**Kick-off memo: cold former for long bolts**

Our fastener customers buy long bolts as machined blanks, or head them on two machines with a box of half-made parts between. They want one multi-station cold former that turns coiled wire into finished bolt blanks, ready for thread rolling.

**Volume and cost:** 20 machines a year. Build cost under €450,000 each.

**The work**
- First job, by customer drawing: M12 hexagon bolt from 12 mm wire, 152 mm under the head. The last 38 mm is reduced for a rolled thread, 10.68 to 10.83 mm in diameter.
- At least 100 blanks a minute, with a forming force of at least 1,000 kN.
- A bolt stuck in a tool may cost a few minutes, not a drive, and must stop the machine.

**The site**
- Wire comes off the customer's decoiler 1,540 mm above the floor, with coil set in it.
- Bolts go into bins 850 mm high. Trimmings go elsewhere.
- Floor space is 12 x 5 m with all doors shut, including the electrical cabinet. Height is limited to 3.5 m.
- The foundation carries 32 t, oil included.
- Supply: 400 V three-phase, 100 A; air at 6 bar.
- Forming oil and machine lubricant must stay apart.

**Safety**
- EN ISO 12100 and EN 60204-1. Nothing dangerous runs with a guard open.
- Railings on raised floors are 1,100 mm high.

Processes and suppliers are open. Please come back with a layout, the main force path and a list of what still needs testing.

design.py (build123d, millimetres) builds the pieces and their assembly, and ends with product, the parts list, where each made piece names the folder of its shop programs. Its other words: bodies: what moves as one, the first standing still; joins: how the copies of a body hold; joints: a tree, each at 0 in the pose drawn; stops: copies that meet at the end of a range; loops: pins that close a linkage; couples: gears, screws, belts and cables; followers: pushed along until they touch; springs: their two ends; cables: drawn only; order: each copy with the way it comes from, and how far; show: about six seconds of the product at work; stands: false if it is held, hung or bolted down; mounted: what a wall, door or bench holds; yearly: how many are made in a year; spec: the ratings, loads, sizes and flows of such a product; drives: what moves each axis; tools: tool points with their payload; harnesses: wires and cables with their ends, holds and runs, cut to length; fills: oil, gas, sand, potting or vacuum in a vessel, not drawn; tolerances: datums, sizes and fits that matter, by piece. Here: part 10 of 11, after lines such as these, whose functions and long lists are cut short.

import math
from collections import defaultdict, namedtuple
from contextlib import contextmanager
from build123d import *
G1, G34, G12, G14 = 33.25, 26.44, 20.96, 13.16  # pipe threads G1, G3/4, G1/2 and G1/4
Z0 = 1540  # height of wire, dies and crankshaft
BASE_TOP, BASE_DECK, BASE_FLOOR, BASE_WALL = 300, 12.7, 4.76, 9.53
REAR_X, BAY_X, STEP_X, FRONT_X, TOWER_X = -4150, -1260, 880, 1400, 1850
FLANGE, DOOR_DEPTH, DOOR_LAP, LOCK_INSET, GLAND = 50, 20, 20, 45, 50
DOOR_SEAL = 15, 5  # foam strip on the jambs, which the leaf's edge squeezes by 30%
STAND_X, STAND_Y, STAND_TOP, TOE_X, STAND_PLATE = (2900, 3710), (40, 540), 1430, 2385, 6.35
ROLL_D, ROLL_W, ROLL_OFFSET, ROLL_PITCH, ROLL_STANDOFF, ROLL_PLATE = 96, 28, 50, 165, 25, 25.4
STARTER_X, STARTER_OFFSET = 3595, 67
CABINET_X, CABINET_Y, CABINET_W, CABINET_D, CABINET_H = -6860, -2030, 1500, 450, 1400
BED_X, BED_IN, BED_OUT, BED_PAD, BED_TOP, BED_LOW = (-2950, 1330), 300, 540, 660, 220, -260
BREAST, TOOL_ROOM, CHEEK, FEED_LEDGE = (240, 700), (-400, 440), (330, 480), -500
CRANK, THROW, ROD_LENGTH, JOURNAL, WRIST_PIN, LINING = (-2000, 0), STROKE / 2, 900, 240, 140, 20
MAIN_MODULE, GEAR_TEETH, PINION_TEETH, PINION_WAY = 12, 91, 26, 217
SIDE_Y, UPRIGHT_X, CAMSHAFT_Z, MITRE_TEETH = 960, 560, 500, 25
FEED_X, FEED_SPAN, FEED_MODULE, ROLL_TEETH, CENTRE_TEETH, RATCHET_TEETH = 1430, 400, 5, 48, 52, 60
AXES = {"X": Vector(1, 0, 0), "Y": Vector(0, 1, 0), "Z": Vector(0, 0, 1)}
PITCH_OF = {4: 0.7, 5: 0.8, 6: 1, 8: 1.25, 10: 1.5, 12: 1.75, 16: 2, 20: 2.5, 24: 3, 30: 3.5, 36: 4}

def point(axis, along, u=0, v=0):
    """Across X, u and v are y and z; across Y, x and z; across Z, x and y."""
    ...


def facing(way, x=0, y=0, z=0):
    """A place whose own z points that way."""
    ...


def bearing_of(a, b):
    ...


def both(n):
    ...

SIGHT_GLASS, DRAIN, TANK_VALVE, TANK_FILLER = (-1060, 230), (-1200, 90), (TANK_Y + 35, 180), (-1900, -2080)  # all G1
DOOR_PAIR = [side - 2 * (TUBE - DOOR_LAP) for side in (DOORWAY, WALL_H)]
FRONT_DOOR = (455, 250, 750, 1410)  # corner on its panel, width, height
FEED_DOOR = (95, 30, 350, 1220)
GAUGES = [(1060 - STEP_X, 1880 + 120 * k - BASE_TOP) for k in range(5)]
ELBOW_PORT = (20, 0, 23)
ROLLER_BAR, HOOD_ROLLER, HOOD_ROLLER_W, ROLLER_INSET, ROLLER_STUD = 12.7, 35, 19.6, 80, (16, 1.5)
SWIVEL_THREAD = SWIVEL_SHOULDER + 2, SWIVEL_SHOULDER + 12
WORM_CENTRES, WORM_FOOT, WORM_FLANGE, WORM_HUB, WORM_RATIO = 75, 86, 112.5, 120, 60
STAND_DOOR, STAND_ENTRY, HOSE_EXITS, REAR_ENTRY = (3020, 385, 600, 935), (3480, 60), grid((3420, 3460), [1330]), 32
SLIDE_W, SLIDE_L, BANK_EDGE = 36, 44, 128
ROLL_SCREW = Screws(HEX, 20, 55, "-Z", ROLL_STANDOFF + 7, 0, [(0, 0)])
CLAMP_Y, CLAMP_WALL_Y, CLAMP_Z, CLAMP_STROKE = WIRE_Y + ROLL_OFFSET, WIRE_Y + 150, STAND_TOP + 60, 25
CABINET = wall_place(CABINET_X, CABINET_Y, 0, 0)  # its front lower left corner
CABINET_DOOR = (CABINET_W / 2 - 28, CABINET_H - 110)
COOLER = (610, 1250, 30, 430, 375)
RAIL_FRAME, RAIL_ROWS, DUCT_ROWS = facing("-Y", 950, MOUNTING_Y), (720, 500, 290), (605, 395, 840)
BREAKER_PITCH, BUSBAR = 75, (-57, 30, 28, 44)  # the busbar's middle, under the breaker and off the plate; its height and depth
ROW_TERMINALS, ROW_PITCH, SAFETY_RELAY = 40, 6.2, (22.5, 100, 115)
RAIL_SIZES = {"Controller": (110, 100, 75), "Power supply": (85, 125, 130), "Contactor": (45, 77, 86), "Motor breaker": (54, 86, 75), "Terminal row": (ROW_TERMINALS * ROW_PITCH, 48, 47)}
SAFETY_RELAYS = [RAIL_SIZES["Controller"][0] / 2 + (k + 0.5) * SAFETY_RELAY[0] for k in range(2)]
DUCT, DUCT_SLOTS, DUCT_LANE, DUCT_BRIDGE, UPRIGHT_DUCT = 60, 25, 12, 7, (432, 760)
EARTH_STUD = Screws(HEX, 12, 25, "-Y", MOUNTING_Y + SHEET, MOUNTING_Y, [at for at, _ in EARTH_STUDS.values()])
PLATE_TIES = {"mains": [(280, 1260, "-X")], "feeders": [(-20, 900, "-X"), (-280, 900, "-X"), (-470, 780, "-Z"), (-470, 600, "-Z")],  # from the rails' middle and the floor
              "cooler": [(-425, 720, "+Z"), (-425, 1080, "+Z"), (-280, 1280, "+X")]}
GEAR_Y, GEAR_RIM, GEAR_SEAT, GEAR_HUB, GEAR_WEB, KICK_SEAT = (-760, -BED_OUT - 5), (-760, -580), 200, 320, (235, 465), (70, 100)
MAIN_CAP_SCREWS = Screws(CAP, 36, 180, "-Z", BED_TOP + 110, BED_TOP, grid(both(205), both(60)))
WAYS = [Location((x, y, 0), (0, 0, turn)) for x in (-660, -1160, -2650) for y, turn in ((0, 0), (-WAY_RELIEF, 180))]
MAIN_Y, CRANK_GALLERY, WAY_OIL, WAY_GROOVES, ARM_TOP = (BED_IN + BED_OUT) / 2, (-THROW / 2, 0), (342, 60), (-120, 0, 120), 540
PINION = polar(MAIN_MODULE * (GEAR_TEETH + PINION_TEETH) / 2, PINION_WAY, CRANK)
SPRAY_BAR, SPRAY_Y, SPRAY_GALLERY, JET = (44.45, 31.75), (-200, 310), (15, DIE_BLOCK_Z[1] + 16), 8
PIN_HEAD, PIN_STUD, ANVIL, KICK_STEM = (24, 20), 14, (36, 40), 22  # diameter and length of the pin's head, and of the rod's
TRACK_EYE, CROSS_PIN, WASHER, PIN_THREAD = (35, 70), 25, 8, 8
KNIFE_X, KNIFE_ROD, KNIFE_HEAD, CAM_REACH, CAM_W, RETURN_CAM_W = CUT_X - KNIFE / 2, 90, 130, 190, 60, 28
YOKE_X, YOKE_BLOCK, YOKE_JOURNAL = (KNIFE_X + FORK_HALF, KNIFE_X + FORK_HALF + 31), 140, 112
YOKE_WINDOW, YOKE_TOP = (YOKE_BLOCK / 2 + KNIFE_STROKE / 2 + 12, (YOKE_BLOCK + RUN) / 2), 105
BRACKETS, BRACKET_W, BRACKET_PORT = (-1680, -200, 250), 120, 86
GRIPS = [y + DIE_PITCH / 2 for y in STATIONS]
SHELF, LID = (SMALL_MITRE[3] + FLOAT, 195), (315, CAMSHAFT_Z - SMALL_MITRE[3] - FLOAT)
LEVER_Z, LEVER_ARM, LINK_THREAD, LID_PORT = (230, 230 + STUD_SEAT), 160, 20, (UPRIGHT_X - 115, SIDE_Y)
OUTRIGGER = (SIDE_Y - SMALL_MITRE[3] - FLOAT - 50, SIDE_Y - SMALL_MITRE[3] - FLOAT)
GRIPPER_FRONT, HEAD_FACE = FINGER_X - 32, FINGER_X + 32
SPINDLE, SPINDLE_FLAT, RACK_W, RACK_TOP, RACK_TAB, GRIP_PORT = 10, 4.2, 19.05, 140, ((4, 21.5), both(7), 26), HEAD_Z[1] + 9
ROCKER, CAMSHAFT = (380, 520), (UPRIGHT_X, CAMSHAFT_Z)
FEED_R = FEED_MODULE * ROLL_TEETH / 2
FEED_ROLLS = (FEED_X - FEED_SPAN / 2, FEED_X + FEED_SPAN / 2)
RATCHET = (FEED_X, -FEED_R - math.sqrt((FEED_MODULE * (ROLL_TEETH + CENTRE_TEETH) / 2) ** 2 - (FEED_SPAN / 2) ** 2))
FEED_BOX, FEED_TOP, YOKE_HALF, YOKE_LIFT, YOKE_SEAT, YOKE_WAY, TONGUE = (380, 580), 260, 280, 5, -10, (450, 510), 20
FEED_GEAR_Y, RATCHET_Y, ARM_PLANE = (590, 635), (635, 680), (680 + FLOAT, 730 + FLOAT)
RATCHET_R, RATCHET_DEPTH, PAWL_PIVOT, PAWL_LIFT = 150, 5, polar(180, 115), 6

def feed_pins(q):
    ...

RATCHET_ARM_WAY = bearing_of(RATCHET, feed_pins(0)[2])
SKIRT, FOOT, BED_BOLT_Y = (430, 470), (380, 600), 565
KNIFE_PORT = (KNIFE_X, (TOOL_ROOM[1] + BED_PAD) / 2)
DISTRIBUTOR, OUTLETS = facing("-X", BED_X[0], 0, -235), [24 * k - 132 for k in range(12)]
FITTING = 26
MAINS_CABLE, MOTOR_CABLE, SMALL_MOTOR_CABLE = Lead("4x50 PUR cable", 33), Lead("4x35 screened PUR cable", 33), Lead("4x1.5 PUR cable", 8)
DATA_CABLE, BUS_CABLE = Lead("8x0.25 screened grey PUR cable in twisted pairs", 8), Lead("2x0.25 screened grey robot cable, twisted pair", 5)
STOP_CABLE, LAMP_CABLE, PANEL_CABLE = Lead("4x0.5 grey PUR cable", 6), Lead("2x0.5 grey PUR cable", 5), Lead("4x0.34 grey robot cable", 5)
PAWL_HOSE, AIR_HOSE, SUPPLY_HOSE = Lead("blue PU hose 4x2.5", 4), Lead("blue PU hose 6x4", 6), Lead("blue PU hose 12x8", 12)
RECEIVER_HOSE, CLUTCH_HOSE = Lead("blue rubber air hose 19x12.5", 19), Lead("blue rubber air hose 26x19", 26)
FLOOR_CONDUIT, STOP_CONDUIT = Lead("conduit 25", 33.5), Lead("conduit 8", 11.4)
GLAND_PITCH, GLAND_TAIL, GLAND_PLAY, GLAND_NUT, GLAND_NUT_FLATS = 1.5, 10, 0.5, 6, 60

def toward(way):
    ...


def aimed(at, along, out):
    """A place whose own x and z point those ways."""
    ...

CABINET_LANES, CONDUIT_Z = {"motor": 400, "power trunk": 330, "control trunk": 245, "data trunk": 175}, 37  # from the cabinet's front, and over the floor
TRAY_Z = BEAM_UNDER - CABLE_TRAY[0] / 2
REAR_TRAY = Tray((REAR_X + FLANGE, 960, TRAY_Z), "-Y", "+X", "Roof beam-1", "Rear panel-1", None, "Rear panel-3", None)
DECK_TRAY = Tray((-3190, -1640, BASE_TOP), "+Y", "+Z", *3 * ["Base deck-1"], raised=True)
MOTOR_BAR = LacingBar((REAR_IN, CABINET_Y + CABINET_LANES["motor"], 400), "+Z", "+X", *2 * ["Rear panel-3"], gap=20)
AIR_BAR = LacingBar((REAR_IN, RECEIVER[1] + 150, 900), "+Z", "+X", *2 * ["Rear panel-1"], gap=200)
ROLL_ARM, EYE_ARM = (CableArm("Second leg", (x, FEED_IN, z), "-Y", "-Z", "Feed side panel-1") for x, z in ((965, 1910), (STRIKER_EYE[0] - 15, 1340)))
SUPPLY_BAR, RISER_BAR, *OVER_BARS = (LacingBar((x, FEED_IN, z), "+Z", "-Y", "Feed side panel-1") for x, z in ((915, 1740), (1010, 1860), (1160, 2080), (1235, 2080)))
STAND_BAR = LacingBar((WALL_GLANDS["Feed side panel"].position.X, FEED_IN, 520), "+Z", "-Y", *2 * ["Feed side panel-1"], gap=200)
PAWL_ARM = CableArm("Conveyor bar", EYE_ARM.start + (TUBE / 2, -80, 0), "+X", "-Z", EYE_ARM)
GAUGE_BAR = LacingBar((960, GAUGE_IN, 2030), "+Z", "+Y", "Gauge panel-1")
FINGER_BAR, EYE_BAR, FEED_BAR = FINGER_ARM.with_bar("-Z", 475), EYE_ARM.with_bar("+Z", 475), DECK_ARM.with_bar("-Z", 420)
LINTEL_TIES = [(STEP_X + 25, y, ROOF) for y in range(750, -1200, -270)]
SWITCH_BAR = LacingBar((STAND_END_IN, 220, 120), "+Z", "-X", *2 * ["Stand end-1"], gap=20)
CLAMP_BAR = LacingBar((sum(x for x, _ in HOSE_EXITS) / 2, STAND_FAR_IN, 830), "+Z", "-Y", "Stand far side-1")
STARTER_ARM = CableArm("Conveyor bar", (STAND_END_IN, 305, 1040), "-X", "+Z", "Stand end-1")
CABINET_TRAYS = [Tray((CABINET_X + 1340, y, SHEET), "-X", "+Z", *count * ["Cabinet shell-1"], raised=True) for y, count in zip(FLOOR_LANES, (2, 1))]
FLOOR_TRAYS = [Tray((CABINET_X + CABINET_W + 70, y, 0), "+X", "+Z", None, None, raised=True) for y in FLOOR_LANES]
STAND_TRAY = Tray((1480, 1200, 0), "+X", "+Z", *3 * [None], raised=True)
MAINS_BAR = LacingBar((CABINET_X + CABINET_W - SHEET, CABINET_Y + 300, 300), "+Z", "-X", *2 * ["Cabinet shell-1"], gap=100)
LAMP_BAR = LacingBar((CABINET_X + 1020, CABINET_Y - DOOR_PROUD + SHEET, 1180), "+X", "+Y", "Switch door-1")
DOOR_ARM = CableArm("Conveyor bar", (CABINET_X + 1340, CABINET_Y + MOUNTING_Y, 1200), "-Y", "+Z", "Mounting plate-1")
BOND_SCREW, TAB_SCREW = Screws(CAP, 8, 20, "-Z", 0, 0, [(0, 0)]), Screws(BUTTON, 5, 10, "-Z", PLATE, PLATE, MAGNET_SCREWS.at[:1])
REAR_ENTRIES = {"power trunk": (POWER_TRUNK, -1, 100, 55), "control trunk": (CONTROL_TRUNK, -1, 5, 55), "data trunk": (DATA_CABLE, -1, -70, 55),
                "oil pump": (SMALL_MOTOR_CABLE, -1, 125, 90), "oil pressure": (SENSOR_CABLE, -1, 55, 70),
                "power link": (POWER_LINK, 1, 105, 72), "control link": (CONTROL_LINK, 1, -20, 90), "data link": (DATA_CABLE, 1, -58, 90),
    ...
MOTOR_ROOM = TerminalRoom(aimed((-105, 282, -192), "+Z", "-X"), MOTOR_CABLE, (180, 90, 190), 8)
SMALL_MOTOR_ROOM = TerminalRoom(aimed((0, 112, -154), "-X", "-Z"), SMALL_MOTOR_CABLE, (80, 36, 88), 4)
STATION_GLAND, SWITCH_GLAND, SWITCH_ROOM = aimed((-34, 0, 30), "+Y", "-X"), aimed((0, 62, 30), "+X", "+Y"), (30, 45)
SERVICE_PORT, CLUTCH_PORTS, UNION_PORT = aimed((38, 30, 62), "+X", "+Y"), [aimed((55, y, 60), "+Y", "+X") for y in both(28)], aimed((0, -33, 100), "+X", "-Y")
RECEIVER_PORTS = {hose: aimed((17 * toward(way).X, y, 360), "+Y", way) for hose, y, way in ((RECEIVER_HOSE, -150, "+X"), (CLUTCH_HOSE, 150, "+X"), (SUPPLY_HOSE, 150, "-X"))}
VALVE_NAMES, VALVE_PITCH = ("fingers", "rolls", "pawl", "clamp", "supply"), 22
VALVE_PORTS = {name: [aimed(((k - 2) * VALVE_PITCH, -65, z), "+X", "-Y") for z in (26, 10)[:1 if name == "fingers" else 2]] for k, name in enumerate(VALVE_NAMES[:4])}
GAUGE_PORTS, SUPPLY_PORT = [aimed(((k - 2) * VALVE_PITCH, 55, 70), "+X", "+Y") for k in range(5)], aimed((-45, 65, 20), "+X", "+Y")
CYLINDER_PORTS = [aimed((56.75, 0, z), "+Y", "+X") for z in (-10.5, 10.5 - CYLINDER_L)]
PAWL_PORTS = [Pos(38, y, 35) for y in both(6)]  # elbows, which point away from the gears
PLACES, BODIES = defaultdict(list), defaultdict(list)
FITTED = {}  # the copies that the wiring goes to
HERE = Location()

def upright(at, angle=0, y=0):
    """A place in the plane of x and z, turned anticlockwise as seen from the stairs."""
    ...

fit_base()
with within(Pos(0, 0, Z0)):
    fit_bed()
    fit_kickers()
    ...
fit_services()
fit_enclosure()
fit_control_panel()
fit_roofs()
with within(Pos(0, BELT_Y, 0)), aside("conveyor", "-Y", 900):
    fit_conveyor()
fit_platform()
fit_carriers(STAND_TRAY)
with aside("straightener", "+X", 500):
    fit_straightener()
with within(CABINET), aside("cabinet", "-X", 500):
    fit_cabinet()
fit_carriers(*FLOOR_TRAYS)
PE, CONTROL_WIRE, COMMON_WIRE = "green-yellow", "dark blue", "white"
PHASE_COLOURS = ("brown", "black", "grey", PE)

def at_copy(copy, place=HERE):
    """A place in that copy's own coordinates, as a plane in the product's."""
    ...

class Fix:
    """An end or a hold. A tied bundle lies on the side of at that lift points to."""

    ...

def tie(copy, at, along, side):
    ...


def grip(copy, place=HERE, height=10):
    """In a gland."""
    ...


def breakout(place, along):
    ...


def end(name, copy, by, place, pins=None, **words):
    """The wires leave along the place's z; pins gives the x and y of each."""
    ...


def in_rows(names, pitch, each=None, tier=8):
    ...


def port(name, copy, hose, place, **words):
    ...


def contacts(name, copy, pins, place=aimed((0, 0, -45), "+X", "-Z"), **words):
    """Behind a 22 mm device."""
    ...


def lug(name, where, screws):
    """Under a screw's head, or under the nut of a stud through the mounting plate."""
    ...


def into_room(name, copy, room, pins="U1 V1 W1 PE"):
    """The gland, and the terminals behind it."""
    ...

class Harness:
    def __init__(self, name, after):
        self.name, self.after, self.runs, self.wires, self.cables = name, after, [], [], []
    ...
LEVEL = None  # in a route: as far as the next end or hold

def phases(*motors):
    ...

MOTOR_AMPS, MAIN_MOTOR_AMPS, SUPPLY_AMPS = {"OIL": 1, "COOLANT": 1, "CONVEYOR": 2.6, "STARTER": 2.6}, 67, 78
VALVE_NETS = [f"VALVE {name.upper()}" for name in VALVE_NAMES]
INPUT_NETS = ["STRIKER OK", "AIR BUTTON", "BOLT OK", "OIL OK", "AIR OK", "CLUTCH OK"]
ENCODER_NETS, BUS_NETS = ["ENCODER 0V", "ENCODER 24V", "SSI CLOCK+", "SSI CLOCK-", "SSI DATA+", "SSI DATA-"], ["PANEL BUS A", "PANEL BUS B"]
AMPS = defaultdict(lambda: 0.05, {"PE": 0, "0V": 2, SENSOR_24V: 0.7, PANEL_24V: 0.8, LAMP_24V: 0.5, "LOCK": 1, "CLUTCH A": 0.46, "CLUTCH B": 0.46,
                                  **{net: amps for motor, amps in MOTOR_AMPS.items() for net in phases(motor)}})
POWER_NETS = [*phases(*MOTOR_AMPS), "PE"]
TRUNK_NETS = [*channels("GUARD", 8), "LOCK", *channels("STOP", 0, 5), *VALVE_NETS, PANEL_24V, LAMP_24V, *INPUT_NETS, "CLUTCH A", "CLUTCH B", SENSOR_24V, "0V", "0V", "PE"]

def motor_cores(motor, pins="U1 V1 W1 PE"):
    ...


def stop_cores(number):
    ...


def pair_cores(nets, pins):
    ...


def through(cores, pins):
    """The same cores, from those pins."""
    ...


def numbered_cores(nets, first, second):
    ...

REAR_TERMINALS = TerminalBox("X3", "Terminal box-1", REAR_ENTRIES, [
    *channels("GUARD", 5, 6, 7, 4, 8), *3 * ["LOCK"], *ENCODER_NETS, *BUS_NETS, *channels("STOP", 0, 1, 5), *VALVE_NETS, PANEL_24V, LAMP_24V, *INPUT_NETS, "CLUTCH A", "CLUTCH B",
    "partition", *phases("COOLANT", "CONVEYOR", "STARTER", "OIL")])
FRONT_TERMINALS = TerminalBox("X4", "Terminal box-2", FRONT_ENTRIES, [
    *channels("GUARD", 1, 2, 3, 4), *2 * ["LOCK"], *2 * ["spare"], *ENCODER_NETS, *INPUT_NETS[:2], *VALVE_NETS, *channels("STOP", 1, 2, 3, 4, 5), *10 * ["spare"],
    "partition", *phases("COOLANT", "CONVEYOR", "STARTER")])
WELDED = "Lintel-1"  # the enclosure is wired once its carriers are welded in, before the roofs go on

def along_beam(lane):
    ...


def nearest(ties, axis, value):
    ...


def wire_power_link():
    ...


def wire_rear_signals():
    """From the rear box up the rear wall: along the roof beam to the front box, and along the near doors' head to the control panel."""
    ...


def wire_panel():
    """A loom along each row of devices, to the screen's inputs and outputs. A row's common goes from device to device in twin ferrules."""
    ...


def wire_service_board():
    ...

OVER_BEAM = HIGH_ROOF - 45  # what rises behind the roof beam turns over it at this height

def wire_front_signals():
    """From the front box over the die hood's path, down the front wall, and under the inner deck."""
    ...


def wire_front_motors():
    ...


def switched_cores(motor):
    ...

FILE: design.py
def valve_port(name, k, hose=AIR_HOSE):
    return port(f"{name} valve {2 + 2 * k}", "Valve terminal-1", hose, VALVE_PORTS[name][k])


def wire_straightener():
    """Current and air go to the stand in one conduit on the floor."""
    def in_switch(name, pins, y):
        return end(name, "Starter switch-1", "ferrule", aimed((0, y, SWITCH_ROOM[1]), "+X", "-Z"), in_rows(pins, 8))

    harness = Harness("Straightener", "@straightener")
    down, up, clamp = STAND_BAR.ties("-Y", 1490, 1340, 1150, 880, 560), SWITCH_BAR.ties("-X", 260, 570, 800), CLAMP_BAR.ties("-Y", 1040, 1200)
    leaves, enters = grip(FITTED["Feed side panel"]), grip(FITTED["stand"])
    harness.lay(*down, (1300, 935, 480), "Z", LEVEL, leaves)
    harness.lay(leaves, "Y", LEVEL, "Z", LEVEL, *STAND_TRAY.ties(None, FRONT_X, STAND_X[1]), "X", LEVEL, enters, cover=FLOOR_CONDUIT.kind, sweep=500)
    harness.lay(enters, "Y", LEVEL, "X", LEVEL, *up, *clamp)
    for name, pins, cores, y in (("starter", "1 3 5 PE", motor_cores("STARTER", "1 3 5 PE"), -2), ("stop 5", "11 12 21 22", stop_cores(5), -11)):
        _, device = harness.lay(up[-1], "Z", LEVEL, in_switch(f"switch {name}", pins, y))
        FRONT_TERMINALS.serve(harness, name, cores, down[0], device=device)
    for k, (place, at) in enumerate(zip(CYLINDER_PORTS, HOSE_EXITS)):
        inside, outside = FITTED["bulkhead", at]
        valve, _ = harness.lay(valve_port("clamp", k), "Z", 1430, "X", LEVEL, down[1])
        _, union = harness.lay(clamp[1], (at[0], 470, at[1] - 60), "Z", LEVEL, end(f"bulkhead {k + 1}", inside, "fitting", Pos(0, 0, FITTING)))
        harness.cable(AIR_HOSE, (valve, union))
        hose = Harness(f"Clamp hose {k + 1}", "@straightener")
        hose.cable(AIR_HOSE, hose.lay(end("bulkhead", outside, "fitting", aimed(ELBOW_PORT, "+Y", "+X")), "Z", STAND_TOP + 10, (at[0], at_copy("Air cylinder-2", place).origin.Y, CLAMP_Z),
                                      port("clamp cylinder", "Air cylinder-2", AIR_HOSE, place)))

    harness = Harness("Starter motor", "@straightener")
    ends = harness.lay(in_switch("switch", "2 4 6 PE", 8), "Y", 130, (3620, 305, 1067), *STARTER_ARM.ties("+Z", 3540, 3395), "X", 3240, "Z", LEVEL, *into_room("starter motor", "Small motor-2", SMALL_MOTOR_ROOM))
    harness.cable(SMALL_MOTOR_CABLE, ends, switched_cores("STARTER"))

    harness, pins = Harness("Straightener stop", "@straightener"), "11 21 12 22"  # on from four through terminals in the switch's box
    terminals, low = harness.lay(end("switch", "Starter switch-1", "ferrule", SWITCH_GLAND * Pos(0, 0, -35), in_rows(pins, 6)), grip("Starter switch-1", SWITCH_GLAND))
    high, button = harness.lay(grip("Stop station-1", STATION_GLAND), end("stop 5", "Stop button-5", "screw", aimed((-11, 0, -23), "+Z", "-X"), in_rows(pins, 5)))
    harness.lay(high, "X", 3545, (3650, 10, 1270), (3668, 10, 1200), low, cover=STOP_CONDUIT.kind)
    harness.cable(STOP_CABLE, (terminals, button), through(stop_cores(5), pins.split()))


def pipe_air():
    def hose(name, lead, *route):
        harness = Harness(name, WELDED)
        harness.cable(lead, harness.lay(*route))

    def receiver(lead):
        return port("receiver", "Air receiver-1", lead, RECEIVER_PORTS[lead])

    hose("Receiver hose", RECEIVER_HOSE, port("service unit", "Air service unit-1", RECEIVER_HOSE, SERVICE_PORT), "Z", 950, "Y", -1790, (-3225, -1790, 450), "Z", LEVEL,
         *DECK_TRAY.ties("-X", -1700, -100), (-3225, 20, 335), (-3400, 150, 660), receiver(RECEIVER_HOSE))
    hose("Clutch supply hose", CLUTCH_HOSE, port("clutch valve 1", "Clutch valve-1", CLUTCH_HOSE, CLUTCH_PORTS[0]), "X", -2980, (-2980, -1800, 520), (-3190, -1760, 365),
         *DECK_TRAY.ties(None, -1700, 150), (-3190, 320, 340), (-3400, 450, 660), receiver(CLUTCH_HOSE))
    hose("Clutch hose", CLUTCH_HOSE, port("clutch valve 2", "Clutch valve-1", CLUTCH_HOSE, CLUTCH_PORTS[1]), "X", LEVEL, port("rotary union", "Rotary union-1", CLUTCH_HOSE, UNION_PORT))

    harness = Harness("Valve supply, finger and roll hoses", WELDED)
    beam, down, out = along_beam(None), SUPPLY_BAR.ties("-Y", 2100, 1780), ROLL_ARM.ties("-Z", 880, 560)
    first, _ = harness.lay(receiver(SUPPLY_HOSE), "X", LEVEL, *AIR_BAR.ties("+X", 950, 1250, 1550, 1850), (-4055, 450, 2080), "Z", TRAY_Z, *REAR_TRAY.ties(None, 600, 800), "Y", LEVEL, *beam, "X", LEVEL, *down)
    harness.cable(SUPPLY_HOSE, (first, harness.lay(down[1], port("valve supply", "Valve terminal-1", SUPPLY_HOSE, SUPPLY_PORT))[1]))

    def from_valve(name, k, far_end):
        valve, _ = harness.lay(valve_port(name, k), "Z", 1440 if name == "fingers" else 1425, "X", 905 if name == "fingers" else 896, "Z", 1620, down[1])
        harness.cable(AIR_HOSE, (valve, far_end))

    harness.lay(down[1], "Z", LEVEL, *out)
    for k, place in enumerate(CYLINDER_PORTS):
        from_valve("rolls", k, harness.lay(out[1], "Y", LEVEL, port(f"roll cylinder {k + 1}", "Air cylinder-1", AIR_HOSE, place, after="Air cylinder-1"))[1])
    over = FINGER_BAR.ties("-Z", 800, 500)  # from here it hangs free to the transfer head, which carries it 55 each way
    harness.lay(nearest(beam, "X", 340), "X", LEVEL, *over, sweep=160)
    forks = [Fix(f"Y-piece {k}", (HEAD_FACE + 50, y + 55, Z0 + GRIP_PORT + 30), toward("-Y"), {"by": "splice", "body": "transfer head"}, is_end=True) for k, y in enumerate(GRIPS[:-1], 1)]
    grippers = [end(f"gripper {k}", f"Gripper body-{k}", "fitting", facing("+X", HEAD_FACE, 0, GRIP_PORT)) for k in range(1, len(GRIPS) + 1)]
    from_valve("fingers", 0, harness.lay(over[1], "Y", 400, (58, 470, 2060), (58, 390, Z0 + GRIP_PORT + 30), forks[0])[1])
    for route in (*zip(forks, forks[1:]), *[(fork, "Y", LEVEL, gripper) for fork, gripper in zip(forks + forks[-1:], grippers)]):
        harness.cable(AIR_HOSE, harness.lay(*route))

    harness = Harness("Pawl hoses", WELDED)  # they are last tied near the ratchet's axis, and swing round it with the pawl
    ties = PAWL_ARM.ties("-Z", 1130, 1260, 1390)
    harness.lay(*ties)
    for k, place in enumerate(PAWL_PORTS):
        valve, _ = harness.lay(valve_port("pawl", k, PAWL_HOSE), (985, 950, 1290), ties[0], sweep=50)
        _, actuator = harness.lay(ties[-1], "X", 1470, (1450, 880, 1390 + 8 * k), (1320, 860, 1425 + 12 * k), port(f"pawl actuator {k + 1}", "Pawl actuator-1", PAWL_HOSE, place), sweep=50)
        harness.cable(PAWL_HOSE, (valve, actuator))

    harness = Harness("Gauge hoses", WELDED)  # round the die hood's path: behind the roof beam, along the lintel, and down behind the gauges
    rise, drop = RISER_BAR.ties("-X", 2070, 2230), GAUGE_BAR.ties("+X", *[BASE_TOP + z + 50 for _, z in GAUGES[1:]])
    harness.lay(*rise, (998, 996, OVER_BEAM), "Y", 900, *[tie("Lintel-1", at, "-Y", "+Z") for at in LINTEL_TIES], (972, -1260, 2470), "Y", LEVEL, *drop[::-1])
    for k, (name, place) in enumerate(zip(VALVE_NAMES, GAUGE_PORTS)):
        valve, _ = harness.lay(port(f"{name} regulator", "Valve terminal-1", AIR_HOSE, place), rise[0])
        _, gauge = harness.lay(drop[max(k - 1, 0)], "Z", LEVEL, end(f"{name} gauge", f"Gauge fitting-{k + 1}", "fitting", aimed(ELBOW_PORT, "+Y", "+X")))
        harness.cable(AIR_HOSE, (valve, gauge))


# The cabinet. Places on the mounting plate count from the rails' middle, the floor and the plate's face
def on_plate(u, z, depth=0):
    return (CABINET * RAIL_FRAME * Pos(u, z, depth)).position


def plate_ties(name):
    return [tie("Mounting plate-1", on_plate(u, z), along, "-Y") for u, z, along in PLATE_TIES[name]]


def terminals(name, copy, side, reach, pins, x=0, depth=30):
    """On the upper (1) or lower (-1) face of a device, which lies so far from its middle."""
    return end(name, copy, "ferrule", aimed((x, side * reach, depth), "+X", "+Y" if side > 0 else "-Y"), pins)


DUCT_COPIES = {row: f"Wiring duct-{k}" for k, row in enumerate((*DUCT_ROWS, "upright"), 1)}


def in_duct(row):
    return {"in": DUCT_COPIES[row], "dressed": True}


def duct_tie(row, along, side):
    """On a bridge of a duct's floor."""
    at, way = ((UPRIGHT_DUCT[0] + side * DUCT_LANE, along), "+Z") if row == "upright" else ((along, row + side * DUCT_LANE), "+X")
    return tie(DUCT_COPIES[row], on_plate(*at, DUCT_BRIDGE), way, "-Y")


def inverter_control(name, by, y, pins=None):
    return end(name, "Inverter-1", by, aimed((115, y, 110), "+Y", "+X"), pins)


class DuctLoom(Harness):
    """Single cores in the slotted ducts, so far from the plate; each end drops into the duct that it faces, through the slot before it."""

    def __init__(self, name, depth):
        super().__init__(name, "@mounting plate")
        self.depth, self.stubs = depth, defaultdict(lambda: defaultdict(list))

    def add(self, fix):
        u, z, _ = Plane(CABINET * RAIL_FRAME).to_local_coords(fix.at)
        row = min((row for row in DUCT_ROWS if (row - z) * fix.way.Z > 0), key=lambda row: abs(row - z))
        self.stubs[row][DUCT_SLOTS * round(u / DUCT_SLOTS)].append(fix)

    def device(self, name, copy, side, pins, pitch, each=None, x=0, depth=None):
        self.add(terminals(name, copy, side, RAIL_SIZES[copy.rsplit("-", 1)[0]][1] / 2, in_rows(pins, pitch, each), x, depth or self.depth))

    def fork(self, u, z, along="+X"):
        return breakout(Pos(on_plate(u, z, self.depth)), along)

    def close(self, upright, open_row):
        """Joins the stubs along each duct, and each duct to the nearest of those holds in the upright one. Gives the open row's last breakout, where a branch goes on."""
        last = {}
        for row, stubs in self.stubs.items():
            forks, corner = [], nearest(upright, "Z", row)
            for u in sorted(stubs, reverse=True):
                fork = self.fork(u, row)
                if u == min(stubs) and len(stubs[u]) == 1 and row != open_row:
                    self.lay(forks[-1], fork.at, stubs[u][0], dressed=True)
                    continue
                forks.append(fork)
                for stub in stubs[u]:
                    self.lay(fork, stub, dressed=True)
            self.lay(corner, *("Z", row) * (round(corner.at.Z) != row), forks[0], dressed=True)
            self.lay(*forks, **in_duct(row))
            last[row] = forks[-1]
        return last[open_row]

def wire_cabinet_power():
    lines = "L1", "L2", "L3"
    harness, inlet = Harness("Mains", "@cabinet"), at_copy(FITTED["cabinet", "mains"]).origin
    supply = Fix("supply", (inlet.X, inlet.Y + 1500, CONDUIT_Z), toward("-Y"), {"by": "open"}, is_end=True)
    jacket = Fix("jacket", inlet - (0, 45, 0), toward("-Y"), {"by": "strip"}, is_end=True)
    harness.lay(supply, grip(FITTED["cabinet", "mains"]), jacket)
    harness.cable(MAINS_CABLE, (supply, jacket), [(net, net, net, colour, SUPPLY_AMPS * (net != "PE")) for net, colour in zip((*lines, "PE"), PHASE_COLOURS)])
    harness.lay(jacket, "Y", LEVEL, *MAINS_BAR.ties("-X", 360, 640, 900, 1150), "Z", LEVEL, *plate_ties("mains"), "X", LEVEL,
                terminals("Q0 line", "Main breaker-1", 1, 65, in_rows("1 3 5", 25)), dressed=True, cover="yellow sleeve")  # live with the main switch off
    harness.lay(jacket, "Y", inlet.Y - 130, "Z", 85, on_plate(395, 85, 7), lug("earth stud", "mains", EARTH_STUD))
    for net, pin, colour in zip(lines, "135", PHASE_COLOURS):
        harness.wire(net, f"jacket.{net}", f"Q0 line.{pin}", 50, colour, SUPPLY_AMPS)
    harness.wire("PE", "jacket.PE", "earth stud.1", 50, PE)

    harness, ties = Harness("Feeders", "@mounting plate"), plate_ties("feeders")  # the breaker's lugs take two cores a pole, each under a screw of its own
    harness.lay(terminals("Q0 load", "Main breaker-1", -1, 65, in_rows("2 4 6 2b 4b 6b", 25, 3, 18)), "Z", LEVEL, *ties[:2], "X", LEVEL, *ties[2:], dressed=True)
    harness.lay(ties[-1], "Z", 400, on_plate(-580, 400, 60), terminals("inverter", "Inverter-1", -1, 280, in_rows("L1 L2 L3", 25), 70, 60), dressed=True)
    harness.lay(ties[-1], on_plate(-460, RAIL_ROWS[1] + BUSBAR[0], BUSBAR[1]),
                end("busbar", "Motor breaker-1", "ferrule", aimed((-BREAKER_PITCH / 2, *BUSBAR[:2]), "+Z", "-X"), in_rows("L1 L2 L3", 14)), dressed=True)
    for line, pin in zip(lines, "246"):
        harness.wire("1" + line, f"Q0 load.{pin}", f"inverter.{line}", 50, "black", MAIN_MOTOR_AMPS)
        harness.wire("1" + line, f"Q0 load.{pin}b", f"busbar.{line}", 25, "black", SUPPLY_AMPS - MAIN_MOTOR_AMPS)

    loom = DuctLoom("Cabinet 400 V", 22)
    for k in range(1, 7):
        loom.device(f"Q{k}", f"Motor breaker-{k}", 1, "2 4 6", 18)
    loom.device("G1 in", "Power supply-1", -1, "L1 L2 L3 PE", 7.5, x=-25)
    for k, motor in enumerate(MOTOR_AMPS, 1):
        loom.device(f"K{k} line", f"Contactor-{k}", 1, "1 3 5", 10)
        loom.device(f"K{k} load", f"Contactor-{k}", -1, "2 4 6", 10)
    clamps = row_clamps(loom, "X1", 1, [*POWER_NETS, "PE", "PE"])  # earth terminals bond to their rail, and that to the galvanised plate
    last = loom.close([duct_tie("upright", 510, -1)], DUCT_ROWS[0])
    cooler = end("cooler", "Cabinet cooler-1", "ferrule", facing("-Z", COOLER[0] + 130, 310, CABINET_H), in_rows("L1 L2 L3 PE", 7.5))
    ties = plate_ties("cooler")
    loom.lay(last, "X", LEVEL, ties[0], on_plate(-425, 800, 50), "Z", 980, ties[1], "Z", LEVEL, ties[2], "X", LEVEL, "Y", LEVEL, cooler, dressed=True)
    for n, line in enumerate(lines):
        loom.wire("G1 " + line, f"Q1.{2 * n + 2}", f"G1 in.{line}", 1.5, "black", 1)
        loom.wire("COOLER " + line, f"Q2.{2 * n + 2}", f"cooler.{line}", 1.5, "black", 2.5)
        for k, motor in enumerate(MOTOR_AMPS, 1):
            net = phases(motor)[n]
            loom.wire(f"{motor} {line}", f"Q{k + 2}.{2 * n + 2}", f"K{k} line.{2 * n + 1}", 1.5, "black", AMPS[net])
            loom.wire(net, f"K{k} load.{2 * n + 2}", clamps[net].pop(), 1.5, "black", AMPS[net])
    for far_end in ("G1 in.PE", "cooler.PE"):
        loom.wire("PE", clamps["PE"].pop(), far_end, 1.5, PE)


def row_end(name, number, side, clamps):
    """Those terminals of a row in the cabinet."""
    xs = [(clamp - (ROW_TERMINALS + 1) / 2) * ROW_PITCH for clamp in clamps]
    middle = sum(xs) / len(xs)
    return terminals(name, f"Terminal row-{number}", side, RAIL_SIZES["Terminal row"][1] / 2, {str(clamp): (x - middle, 0) for clamp, x in zip(clamps, xs)}, middle, 22)


def row_clamps(loom, tag, number, nets):
    """Four terminals to a slot of the duct. Gives each net's clamps."""
    clamps = defaultdict(list)
    for first in range(1, len(nets) + 1, 4):
        group, name = range(first, first + 4), f"{tag} {first}-{first + 3}"
        loom.add(row_end(name, number, 1, group))
        for clamp, net in zip(group, nets[first - 1:]):
            clamps[net].append(f"{name}.{clamp}")
    return clamps


def wire_cabinet_control():
    """G1 supply with its outputs F1 to F6, A1 controller, KS1 stop relay, KS2 guard relay, K5 clutch. Two cores on one pin share a twin ferrule."""
    loom, (upper, _, top) = DuctLoom("Cabinet 24 V", 42), DUCT_ROWS
    loom.device("G1 0V", "Power supply-1", -1, "M1 M2 M3 M4 M5 M6 M7 M8 M9 M", 6.5, 5, x=25)
    loom.device("G1 out", "Power supply-1", 1, "1a 2a 3a 4a 5a 6a 1b 2b 3b 4b 5b 6b 1c 2c", 6.5, 6)
    loom.device("A1 supply", "Controller-1", 1, "L M 1M", 5, x=-30)
    loom.device("A1 in", "Controller-1", 1, "I0 I1 I2 I3 I4 I5 I6 I7", 5, x=20)
    loom.device("A1 out 1", "Controller-1", -1, "1L Q0 Q1 Q2 Q3 Q4", 4, x=-30)
    loom.device("A1 out 2", "Controller-1", -1, "2L Q5 Q6 Q7 Q8 Q9", 4, x=-5)
    for k, x in enumerate(SAFETY_RELAYS, 1):
        loom.device(f"KS{k} upper", "Controller-1", 1, "13 23 33 A1 S11 S21 S34", 5, 4, x)
        loom.device(f"KS{k} lower", "Controller-1", -1, "14 24 34 A2 S12 S22 Y32", 5, 4, x)
    for k in range(1, 5):
        loom.device(f"K{k} coil", f"Contactor-{k}", 1, "A1 A2", 20)
    loom.device("K5 coil", "Contactor-5", 1, "A1 A2 21 1 3", 10, 3)
    loom.device("K5 load", "Contactor-5", -1, "2 4 22", 10)
    clamps = row_clamps(loom, "X2", 2, TRUNK_NETS)
    upright = loom.lay(*[loom.fork(UPRIGHT_DUCT[0], row, "+Z") for row in (upper, top)], **in_duct("upright"))
    _, mouth = loom.lay(loom.close(upright, top), duct_tie(top, -350, -1), **in_duct(top))
    loom.lay(mouth, on_plate(-410, top - 14, 70), on_plate(-470, top - 14, 110), inverter_control("inverter STO", "ferrule", -24, in_rows("S1 S2 SC", 5)), dressed=True)
    (root, out), door = DOOR_ARM.ties("+X", CABINET_Y + 360, CABINET_Y + 200), [Fix("tie", fix.at, fix.way, {**fix.words, "after": "@cabinet right door"}, fix.lift) for fix in LAMP_BAR.ties("+Y", CABINET_X + 1360, CABINET_X + 1150)]
    _, mouth = loom.lay(upright[1], duct_tie("upright", 1110, -1), **in_duct("upright"))
    loom.lay(mouth, "Z", LEVEL, root, out, dressed=True)
    loom.lay(out, "Y", CABINET_Y + 140, "Z", 1000, (CABINET_X + 1430, CABINET_Y + 40, 1000), "Z", LEVEL, door[0], cover="spiral")
    loom.lay(*door, (CABINET_X + 1100, CABINET_Y + 60, LAMP_BAR.start.Z), "X", LEVEL, "Z", LEVEL, contacts("supply lamp", "Pilot lamp-7", "X1 X2", after="@cabinet right door"), dressed=True)

    def wire(net, first, second=None, amps=None, mm2=0.75):
        loom.wire(net, first, second or clamps[net].pop(), mm2, COMMON_WIRE if net == "0V" else CONTROL_WIRE, amps or AMPS[net])

    loom.wire("0V>PE", "G1 0V.M", clamps["PE"].pop(), 4, PE)  # the one place where 0 V is earthed
    for pin, far_end in enumerate(("A1 supply.M", "A1 supply.1M", "KS1 lower.A2", "KS2 lower.A2", "K1 coil.A2", "inverter STO.SC", "supply lamp.X2", None, None), 1):
        wire("0V", f"G1 0V.M{pin}", far_end, far_end and 0.9)
    feeds = {"1a": "A1 supply.L", "1b": "KS1 upper.A1", "1c": "KS2 upper.A1", "2a": "KS1 upper.13", "2b": "KS1 upper.23", "2c": "KS1 upper.33", "3a": "A1 out 2.2L", "3b": "K5 coil.21",
             "4a": None, "4b": "KS2 upper.33", "5a": None, "6a": None, "6b": "supply lamp.X1"}
    for pin, far_end in feeds.items():
        wire(f"+24V F{pin[0]}", f"G1 out.{pin}", far_end, far_end and 1.3)
    for n, channel in enumerate("AB", 1):  # each clutch coil hangs on a contact of both relays and of K5, the main motor's torque on both relays
        wire(f"STOP {channel}0", f"KS1 upper.S{n}1")
        wire(f"STOP {channel}5", f"KS1 lower.S{n}2")
        wire(f"GUARD {channel}8", f"KS2 lower.S{n}2")
        wire(f"SAFE {channel}", f"KS1 lower.{n}4", f"KS2 upper.{n}3", 0.55)
        wire(f"GUARDED {channel}", f"KS2 lower.{n}4", f"K5 coil.{2 * n - 1}", 0.55)
        wire(f"GUARDED {channel}", f"K5 coil.{2 * n - 1}", f"inverter STO.S{n}")
        wire(f"CLUTCH {channel}", f"K5 load.{2 * n}")
        wire("K5 DROPPED", "K5 load.22", f"KS{n} upper.S34")
    wire(VALVE_NETS[-1], "KS1 lower.34", "A1 out 1.1L", 0.9)  # a stop drops the contactors and dumps the valves' air
    wire(VALVE_NETS[-1], "KS1 lower.34")
    for k, net in enumerate((*VALVE_NETS[:-1], "LOCK")):
        wire(f"K{k + 1} ON", f"A1 out 1.Q{k}", f"K{k + 1} coil.A1", 0.17)
        wire(net, f"A1 out 2.Q{k + 5}")
    for k in range(1, 5):
        wire("0V", f"K{k} coil.A2", f"K{k + 1} coil.A2", 0.7)
    for k, net in enumerate(INPUT_NETS):
        wire(net, f"A1 in.I{k}")
    wire("STOPS OK", "A1 in.I6", "KS1 lower.Y32")
    wire("GUARDS OK", "A1 in.I7", "KS2 lower.34")

    harness = Harness("Drive bus", "@mounting plate")
    ends = harness.lay(end("A1 drive bus", "Controller-1", "pluggable 3.81 3", aimed((-5, 50, 18), "+X", "+Y")), "Z", LEVEL, *[duct_tie(top, u, 1) for u in (150, -50, -250)], inverter_control("inverter bus", "pluggable 3.81 3", 8))
    harness.cable(BUS_CABLE, ends, through(pair_cores(("DRIVE BUS A", "DRIVE BUS B"), "1 2"), "12"))


def wire_trunks():
    """Laid on site: from the cabinet along the trays on the floor, and up through the drive housing's floor."""
    def cross_floor(harness, name, **how):
        """Gives the glands at both ends, and the ties in the cabinet."""
        k = list(CABINET_LANES).index(name)
        leaves, rises, lane = grip(FITTED["cabinet", name]), grip(FITTED["lid", name]), "+-"[k % 2] + "Y"
        turn = [(rises.at.X - 300, leaves.at.Y - 50, CONDUIT_Z)] * (name != "motor")
        harness.lay(leaves, *FLOOR_TRAYS[k // 2].ties(lane, -5100, -4150 if turn else -4300), *turn, (rises.at.X, rises.at.Y, CONDUIT_Z + (50 if turn else 20)), rises, sweep=200, **how)
        return leaves, rises, CABINET_TRAYS[k // 2].ties(lane, CABINET_X + 400, 0)

    site = FLOOR_TRAYS[-1].copies[-1]
    harness, (entry, motor) = Harness("Main motor", site), into_room("main motor", "Main motor-1", MOTOR_ROOM)
    leaves, rises, ties = cross_floor(harness, "motor")
    drive, _ = harness.lay(terminals("inverter", "Inverter-1", -1, 280, in_rows("U V W PE", 25), -55, 50), "Z", LEVEL, *ties, leaves)
    harness.lay(rises, *MOTOR_BAR.ties("+X", 600, 880, 1000), "Z", LEVEL, "Y", LEVEL, entry, motor)  # the bow lets the motor be jacked 45 each way
    harness.cable(MOTOR_CABLE, (drive, motor), [(net, a, b, colour, MAIN_MOTOR_AMPS * (net != "PE")) for net, a, b, colour, _ in through(motor_cores("MOTOR"), "U V W PE".split())])

    for number, (name, nets) in enumerate((("power trunk", POWER_NETS), ("control trunk", TRUNK_NETS), ("data trunk", ENCODER_NETS + BUS_NETS)), 1):
        harness, clamps = Harness(name.capitalize(), site), range(1, len(nets) + 1)
        leaves, rises, ties = cross_floor(harness, name, cover=FLOOR_CONDUIT.kind)
        box, entry, pins = REAR_TERMINALS.enter(harness, name, nets)
        harness.lay(rises, entry)
        if number < 3:
            start, ties = row_end(f"X{number}", number, -1, clamps), ties[number - 3:]
            harness.lay(start, "Z", 170, (start.at.X, leaves.at.Y, 30), *ties, leaves)
        else:  # unbroken to the controller, where its screen goes on pin 9; the machine's earth bond runs beside it
            start = end("A1 data", "Controller-1", "pluggable 3.81 9", aimed((20, -50, 18), "+X", "-Y"), fitted_in_place=True)
            harness.lay(start, on_plate(300, DUCT_ROWS[0], 13), on_plate(UPRIGHT_DUCT[0] + DUCT_LANE, DUCT_ROWS[0], 13), duct_tie("upright", 510, 1),
                        "Z", 340, (CABINET_X + 1400, leaves.at.Y, 160), "Z", LEVEL, leaves, sweep=60)
        harness.cable(REAR_ENTRIES[name][0], (start, box), numbered_cores(nets, map(str, clamps), pins))
    harness.lay(lug("earth stud", "machine", EARTH_STUD), leaves)
    harness.lay(rises, "Z", BASE_TOP + 50, "X", rises.at.X - 80, "Z", LEVEL, lug("base", "Tank lid", BOND_SCREW), dressed=True)
    harness.wire("PE", "earth stud.1", "base.1", 16, PE)


def wire_bonds():
    harness = Harness("Inverter bond", "@mounting plate")
    harness.lay(lug("earth stud", "inverter", EARTH_STUD), terminals("inverter", "Inverter-1", -1, 280, in_rows("PE", 0), 5, 15))
    harness.wire("PE", "earth stud.1", "inverter.PE", 25, PE)
    harness = Harness("Bed bond", WELDED)
    harness.lay(lug("base", "Base deck", BOND_SCREW), lug("bed", "Bed", BOND_SCREW))
    harness.wire("PE", "base.1", "bed.1", 16, PE)
    for side, hand in (("left", -1), ("right", 1)):
        harness, frame = Harness(f"Cabinet {side} door bond", f"@cabinet {side} door"), lug("frame", ("frame", hand), TAB_SCREW)
        harness.lay(frame, "Y", CABINET_Y + 170, "Z", LEVEL, lug("door", ("door", hand), TAB_SCREW), sweep=110)
        harness.wire("PE", "frame.1", "door.1", 6, PE + " flex")


wire_cabinet_power()
wire_cabinet_control()
wire_trunks()
wire_bonds()
wire_power_link()
wire_rear_signals()
wire_panel()
wire_service_board()
wire_front_signals()
wire_front_motors()
wire_straightener()
pipe_air()


# ---------------------------------------------------------------- product

def made(material, finish, **more):
    return {"material": material, "finish": finish, **more}


def bought(name, material, finish, grams, **more):
    return {"bought": name, "material": material, "finish": finish, "grams": grams, **more}


def thread(male, d, pitch, start, end):
    return {"male": male, "d": d, "pitch": pitch, "from": list(start), "to": list(end)}


def through_threads(wall, *sets):
    return [thread(False, s.d, PITCH_OF[s.d], point(s.axis, s.face, *at), point(s.axis, s.face + s.sign * wall, *at)) for s in sets for at in s.at]


def roll_threads(moved, fixed):
    adjusters = [thread(False, 12, PITCH_OF[12], (x, BANK_EDGE, -ROLL_PLATE / 2), (x, BANK_EDGE - 30, -ROLL_PLATE / 2)) for x in moved]
    return adjusters + [thread(False, ROLL_SCREW.d, PITCH_OF[ROLL_SCREW.d], (x, -ROLL_OFFSET, 0), (x, -ROLL_OFFSET, -ROLL_PLATE)) for x in fixed]


def key(w, h, length):
    return bought(f"parallel key DIN 6885 A {w} x {h} x {length}", "steel C45", "steel", round(0.00785 * w * h * (length - 0.2 * w)))


def bush(hole, outside, length):
    return bought(f"plain bush ISO 4379 {hole} x {outside} x {length} with graphite plugs", "bronze CuSn12", "bronze", round(0.0069 * (outside ** 2 - hole ** 2) * length))


def foam_frame(w, h):
    return bought(f"self-adhesive cellular EPDM foam seal {DOOR_SEAL[0]} x {DOOR_SEAL[1]}, {(w + h) / 500:.1f} m", "foam", "black rubber", round(0.02 * (w + h)))


def rolling(name, grams):
    return bought(name, "bearing steel 100Cr6", "ground steel", grams)


def with_folders(pieces):
    return {name: piece if "bought" in piece else {"folder": name.lower().replace(" ", "_"), **piece} for name, piece in pieces.items()}


def one_stroke(seconds):
    """One turn of the crank, with the guards open only to show it: the pawl drops, feeds the wire, and lifts for the way back."""
    steps, last, fed, overrun = [], 0, 0, 1
    for crank, lift in ((30, PAWL_LIFT), *[(q, 0) for q in range(55, 208, 19)], (220, PAWL_LIFT), (360, PAWL_LIFT)):
        fed = max(fed, RATCHET_ARM_WAY - bearing_of(RATCHET, feed_pins(crank)[2]) + overrun)
        steps.append({"move": {"crank": crank, "pawl": lift, "ratchet": round(fed, 2), "starter roll": round(fed * FEED_R / STARTER_OFFSET), "conveyor": crank / 5},
                      "seconds": round(seconds * (crank - last) / 360, 2), "steady": True})
        last = crank
    return steps


def cable(d, finish, start, *runs, place=HERE, body="frame", bend=4):
    """Each run goes to a point, or along one axis to a value there; the bends have a radius of so many diameters."""
    corners, runs = [Vector(start)], iter(runs)
    for run in runs:
        corners.append(corners[-1] + AXES[run] * (next(runs) - corners[-1].dot(AXES[run])) if isinstance(run, str) else Vector(run))
    corners, through = [(place * Pos(corner)).position for corner in corners], []
    for a, b in zip(corners, corners[1:]):
        bent = a != corners[0], b != corners[-1]
        way, leg = (b - a).normalized(), min(bend * d, (b - a).length / (sum(bent) + 0.1))
        through += [[body, [round(v, 1) for v in p], [round(v, 4) for v in way]] for p in (a + way * leg * bent[0], b - way * leg * bent[1])]
    return {"d": d, "finish": finish, "through": through}


def on(name, number, x, y, z):
    """A point of that copy."""
    return (PLACES[name][number - 1] * Pos(x, y, z)).position


HOSE, PIPE = "black rubber", "copper"
FRONT_RUN = FRONT_X - FLANGE - 10  # the forming oil's hose is clipped along this wall


def oil_lines():
    """From the distributor along the side beams to the bearings, and to drip on gears and cams."""
    def line(side, k, *route):
        start = (DISTRIBUTOR * Pos(-45 * side, OUTLETS[k], 18)).position
        return cable(6, PIPE, start, "Y", side * (BED_OUT + 4 + 7 * (k // 6)), "X", start.X - 40 - 7 * (k % 6), "Z", 175 + 7 * (k % 6), *route, place=Pos(0, 0, Z0))

    def past_pad(k, *route):
        return line(1, k, "X", -620, "Y", BED_PAD + 4, *route)

    cap, lid, drip = MAIN_CAP_SCREWS.seat + FITTING, LID[1] + FITTING, 3
    lines = [line(side, k, "X", way.position.X, "Z", WAY_OIL[1], "Y", side * (SKIRT[0] + FITTING)) for side in (-1, 1) for k, way in enumerate(WAYS[::-2])]
    lines += [line(side, 5, "X", CRANK[0], "Z", cap + 50, "Y", side * MAIN_Y, "Z", cap) for side in (-1, 1)]
    lines += [line(1, 3, "X", BRACKETS[0], "Y", SIDE_Y, "Z", BRACKET_PORT + FITTING),
              line(1, 4, "X", CRANK[0] + 141, "Y", SIDE_Y, "Z", 158 + drip),
              *[past_pad(k, "X", x, "Y", SIDE_Y, "Z", BRACKET_PORT + FITTING) for k, x in enumerate(BRACKETS[1:], 6)],
              past_pad(8, "X", sum(YOKE_X) / 2, "Y", SIDE_Y, "Z", YOKE_TOP + drip),
              past_pad(9, "X", 315, "Z", BED_TOP + 50, "Y", FEED_GEAR_Y[0] + 20, "X", FEED_ROLLS[0], "Z", 2 * FEED_R + FEED_MODULE + drip),
              past_pad(10, "X", 300, "Z", lid + 50, "Y", SIDE_Y, "X", LID_PORT[0], "Z", lid),
              past_pad(11, "X", KNIFE_X, "Z", BED_TOP + FITTING + 30, "Y", KNIFE_PORT[1], "Z", BED_TOP + FITTING),
              line(-1, 6, "X", PINION[0] - 40, "Y", sum(GEAR_RIM) / 2, "Z", PINION[1] + MAIN_MODULE * (PINION_TEETH / 2 + 1) + drip),
              line(-1, 3, "X", BREAST[1] + 10, "Z", -200, "X", 1110, "Y", FEED_BOX[0]),  # these two have a drip hole over each track and cam
              line(-1, 4, "X", CAMSHAFT[0], "Z", CAMSHAFT[1] + 100, "Y", OUTRIGGER[1] - 5, "Z", CAMSHAFT[1] + 46)]
    oil, coolant, inlet = on("Oil pump", 1, 80, 0, 40), on("Coolant pump", 1, 80, 0, 40), on("Oil distributor", 1, 25, -175, 18)
    dirty, clean = (on("Oil filter", 1, 0, y, 40) for y in both(34))
    return lines + [cable(19, HOSE, oil, "X", dirty.X, dirty, bend=3),
                    cable(19, HOSE, clean, "Y", -1490, "X", -1560, (-1680, -1410, clean.Z), "X", -3080, "Y", inlet.Y, "Z", 900, inlet - (0, 0, 100), inlet),
                    cable(21, HOSE, coolant, "X", FRONT_RUN + 25, "Y", -300, (FRONT_RUN - 15, -180, coolant.Z), "Y", 60, (FRONT_RUN + 25, 180, coolant.Z),
                          "Y", BED_PAD - 20, "X", 400, (300, BED_PAD + 22, coolant.Z), "X", 130,
                          (130, BED_PAD + 40, Z0 + 245), (SPRAY_GALLERY[0] + 10, 560, Z0 + 240), (SPRAY_GALLERY[0], 385, Z0 + 240), "Z", Z0 + SPRAY_GALLERY[1], "Y", SPRAY_Y[1], bend=3)]


FORMING_FORCE = 1180000
MILD, GREY, RED = "mild steel S235", "#858886 paint", "#c8502a paint"
BASE_STEEL = made(MILD, "#1c1c1e paint")
GREY_STEEL = made(MILD, GREY)
RAIL_STEEL = made(MILD, "#f2b233 paint")
INNER_STEEL = made(MILD, "#8d938f paint")
PLAIN_STEEL = made("steel C45", "steel")
ALLOY_STEEL = made("alloy steel 42CrMo4", "steel")
PIN_STEEL = made("alloy steel 42CrMo4", "ground steel")
CASED_STEEL = made("case-hardening steel 16MnCr5", "ground steel")
TOOL_STEEL = made("tool steel O1", "ground steel")
PUNCH_STEEL = made("high-speed steel M2", "ground steel")
TOUGH_STEEL = made("tool steel H13", "ground steel")
KICK_PIN_STEEL = {**TOUGH_STEEL, "threads": [thread(True, PIN_THREAD, PITCH_OF[PIN_THREAD], (2, 0, 0), (PIN_STUD, 0, 0))]}
CAM_STEEL = made("nitriding steel 31CrMoV9", "steel")
LEVER_STEEL = made("alloy steel 42CrMo4", RED)
ROD_STEEL = made("steel C45", RED)
BRONZE = made("bronze CuSn12", "bronze")
GREY_IRON = made("cast iron", "#8d938f paint")
DUCTILE_IRON = made("ductile iron", RED)
CAST_STEEL = made("cast steel", RED)
CARBIDE_NIB = made("tungsten carbide", "ground steel")
SPRING_WIRE = made("spring steel", "blackened steel")
DEVICE_THREAD = thread(True, 22, 1.5, (0, 0, 0), (0, 0, -20))
WORM_BOX = f"worm gearbox size 075, ratio {WORM_RATIO}, hollow shaft 28, 200 N m"
SMALL_MOTOR_NAME = "IEC induction motor 90S with tapped flange 200, 1.1 kW, 1420 rpm, 400 V"
MAIN_MOTOR = "IEC foot motor 225S B3, 37 kW, 1480 rpm, 400 V"
FLANGE_BEARING = "flange bearing unit UCFL207 with set screw"
AIR_CYLINDER = "compact air cylinder ISO 21287, 100 x 50"
VANE_ACTUATOR = "pneumatic vane rotary actuator size 40, 3 N m at 5 bar"
DOOR_LOCK, CAM_ENCODER = "quarter-turn door lock, 22 mm hole", "absolute encoder 58 mm with bell flange, 10 bit SSI, 24 V, M12 8-pin plug"
CLUTCH = "pneumatic clutch and spring brake unit, 18 kN m at 5.5 bar"
YOKE_ROLLER, STUD_ROLLER = "matched pair of yoke track roller bearings NUTR4090, 40 x 90 x 64", "stud track roller bearing KR62, M24 x 1.5"

product = {
    "name": "Four-station cold bolt former",
    "yearly": 20,
    "pieces": with_folders({
        "Base floor": BASE_STEEL,
        "Base near wall": BASE_STEEL,
        "Base far wall": BASE_STEEL,
        "Base rear wall": BASE_STEEL,
        "Base front wall": {**BASE_STEEL, "threads": [thread(False, G1, 2.309, (FRONT_X, *at), (FRONT_X - BASE_WALL, *at)) for at in (SIGHT_GLASS, DRAIN)]},
        "Base beam": BASE_STEEL,
        "Base rib": BASE_STEEL,
        "Anchor block": BASE_STEEL,
        "Base deck": BASE_STEEL,
        "Lifting lug": BASE_STEEL,
        "Sight glass": bought("oil sight glass G1", "brass and glass", "chrome", 140, threads=[thread(True, G1, 2.309, (0, 0, 0), (0, 0, -12))]),
        "Drain plug": bought("screw plug DIN 910 G1", "steel", "zinc steel", 180, threads=[thread(True, G1, 2.309, (0, 0, 0), (0, 0, -16))]),
        "Tank shell": BASE_STEEL,
        "Tank side": made(MILD, "#666a68 paint"),
        "Tank lid": GREY_STEEL,
        "Corner panel": GREY_STEEL,
        "Bay panel": GREY_STEEL,
        "Apron panel": GREY_STEEL,
        "Gauge panel": GREY_STEEL,
        "Front panel": GREY_STEEL,
        "Low front panel": GREY_STEEL,
        "Feed side panel": GREY_STEEL,
        "Return panel": GREY_STEEL,
        "Far panel": GREY_STEEL,
        "Rear panel": GREY_STEEL,
        "Tower door panel": GREY_STEEL,
        "Tower far panel": GREY_STEEL,
        "Tower front panel": GREY_STEEL,
        "Tower floor": GREY_STEEL,
        "Lintel": GREY_STEEL,
        "Front roof": GREY_STEEL,
        "Drive roof": GREY_STEEL,
        "Arm roof": GREY_STEEL,
        "Bay roof": GREY_STEEL,
        "Roof beam": GREY_STEEL,
        "Roof header": GREY_STEEL,
        "Door post": GREY_STEEL,
        "Door head": GREY_STEEL,
        "Service door": GREY_STEEL,
        "Window door": GREY_STEEL,
        "Front door": GREY_STEEL,
        "Feed door": GREY_STEEL,
        "Service door seal": foam_frame(*DOOR_PAIR),
        "Front door seal": foam_frame(*FRONT_DOOR[2:]),
        "Feed door seal": foam_frame(*FEED_DOOR[2:]),
        "Cabinet door seal": foam_frame(*CABINET_DOOR),
        "Acoustic mat": bought("self-adhesive acoustic foam mat 1900 x 600 x 25 with oil-tight film", "foam", "dark grey plastic", 1100),
        "Drive pane": made("PC", "clear"),
        "Drive window rim": made("aluminium 5052-H32", "aluminium"),
        "Hood pane": made("PC", "clear"),
        "Hood window rim": made("rubber NBR", "black rubber"),
        "Hinge pin half": bought("weld-on drop-profile hinge 16 x 100", MILD, GREY, 94),
        "Hinge socket half": bought("weld-on drop-profile hinge 16 x 100", MILD, GREY, 57),
        "Long handle": made("stainless steel 304", "stainless steel"),
        "Short handle": made(MILD, "black paint"),
        "Ram hood": GREY_STEEL,
        "Die hood": GREY_STEEL,
        "Hood hatch": GREY_STEEL,
        "Hood panel": GREY_STEEL,
        "Hood rib": GREY_STEEL,
        "Ram hood bar": GREY_STEEL,
        "Die hood bar": GREY_STEEL,
        "Hood roller": bought("combined track roller 35 with thrust pad, stud M16 x 1.5", "bearing steel 100Cr6", "steel", 170, threads=[thread(True, 16, 1.5, (0, 0, 0), (0, 0, -ROLLER_BAR))]),
        "Hood track": GREY_STEEL,
        "Stop block": GREY_STEEL,
        "Stop button": bought("emergency stop button 22 mm, 40 mm head, twist release, 2 NC", "PA6", "red plastic", 60, threads=[DEVICE_THREAD]),
        "Push button": bought("push button 22 mm, flush, 1 NO, 24 V", "PA6", "black plastic", 35, threads=[DEVICE_THREAD]),
        "Pilot lamp": bought("signal lamp 22 mm, LED 24 V", "PC", "white plastic", 20, threads=[DEVICE_THREAD]),
        "Device ring": bought("fixing ring M22 x 1.5", "PA6", "black plastic", 3, threads=[thread(False, 22, 1.5, (0, 0, 0), (0, 0, 6))]),
        "Air gauge": bought("back-entry pressure gauge 63, 0 to 10 bar, G1/4", "steel and brass", "chrome", 110, threads=[thread(True, G14, 1.337, (0, 0, 0), (0, 0, -13))]),
        "Gauge fitting": bought("push-in elbow fitting, female G1/4, tube 6", "brass", "nickel", 25, threads=[thread(False, G14, 1.337, (0, 0, 0), (0, 0, 12))]),
        "Swivel pin": made(MILD, "black paint", threads=[thread(True, GLAND, GLAND_PITCH, *[(0, 0, z) for z in SWIVEL_THREAD])]),
        "Panel arm": GREY_STEEL,
        "Swivel collar": GREY_STEEL,
        "Panel case": GREY_STEEL,
        "Panel face": made(MILD, "#d2d4d0 paint"),
        "Touch screen": bought("touch panel 3.5 inch with 22 inputs, 12 outputs and RS-485 on plug-in terminals, cut-out 92 x 92, 24 V, snap-in", "PC-ABS", "dark grey plastic", 400),
        "Counter": bought("preset counter 96 x 48 with plug-in terminals, 24 V, snap-in", "PC-ABS", "black plastic", 200),
        "Beacon": bought("warning beacon 40 mm on a stalk, LED 24 V", "PC", "#c8865a plastic", 226),
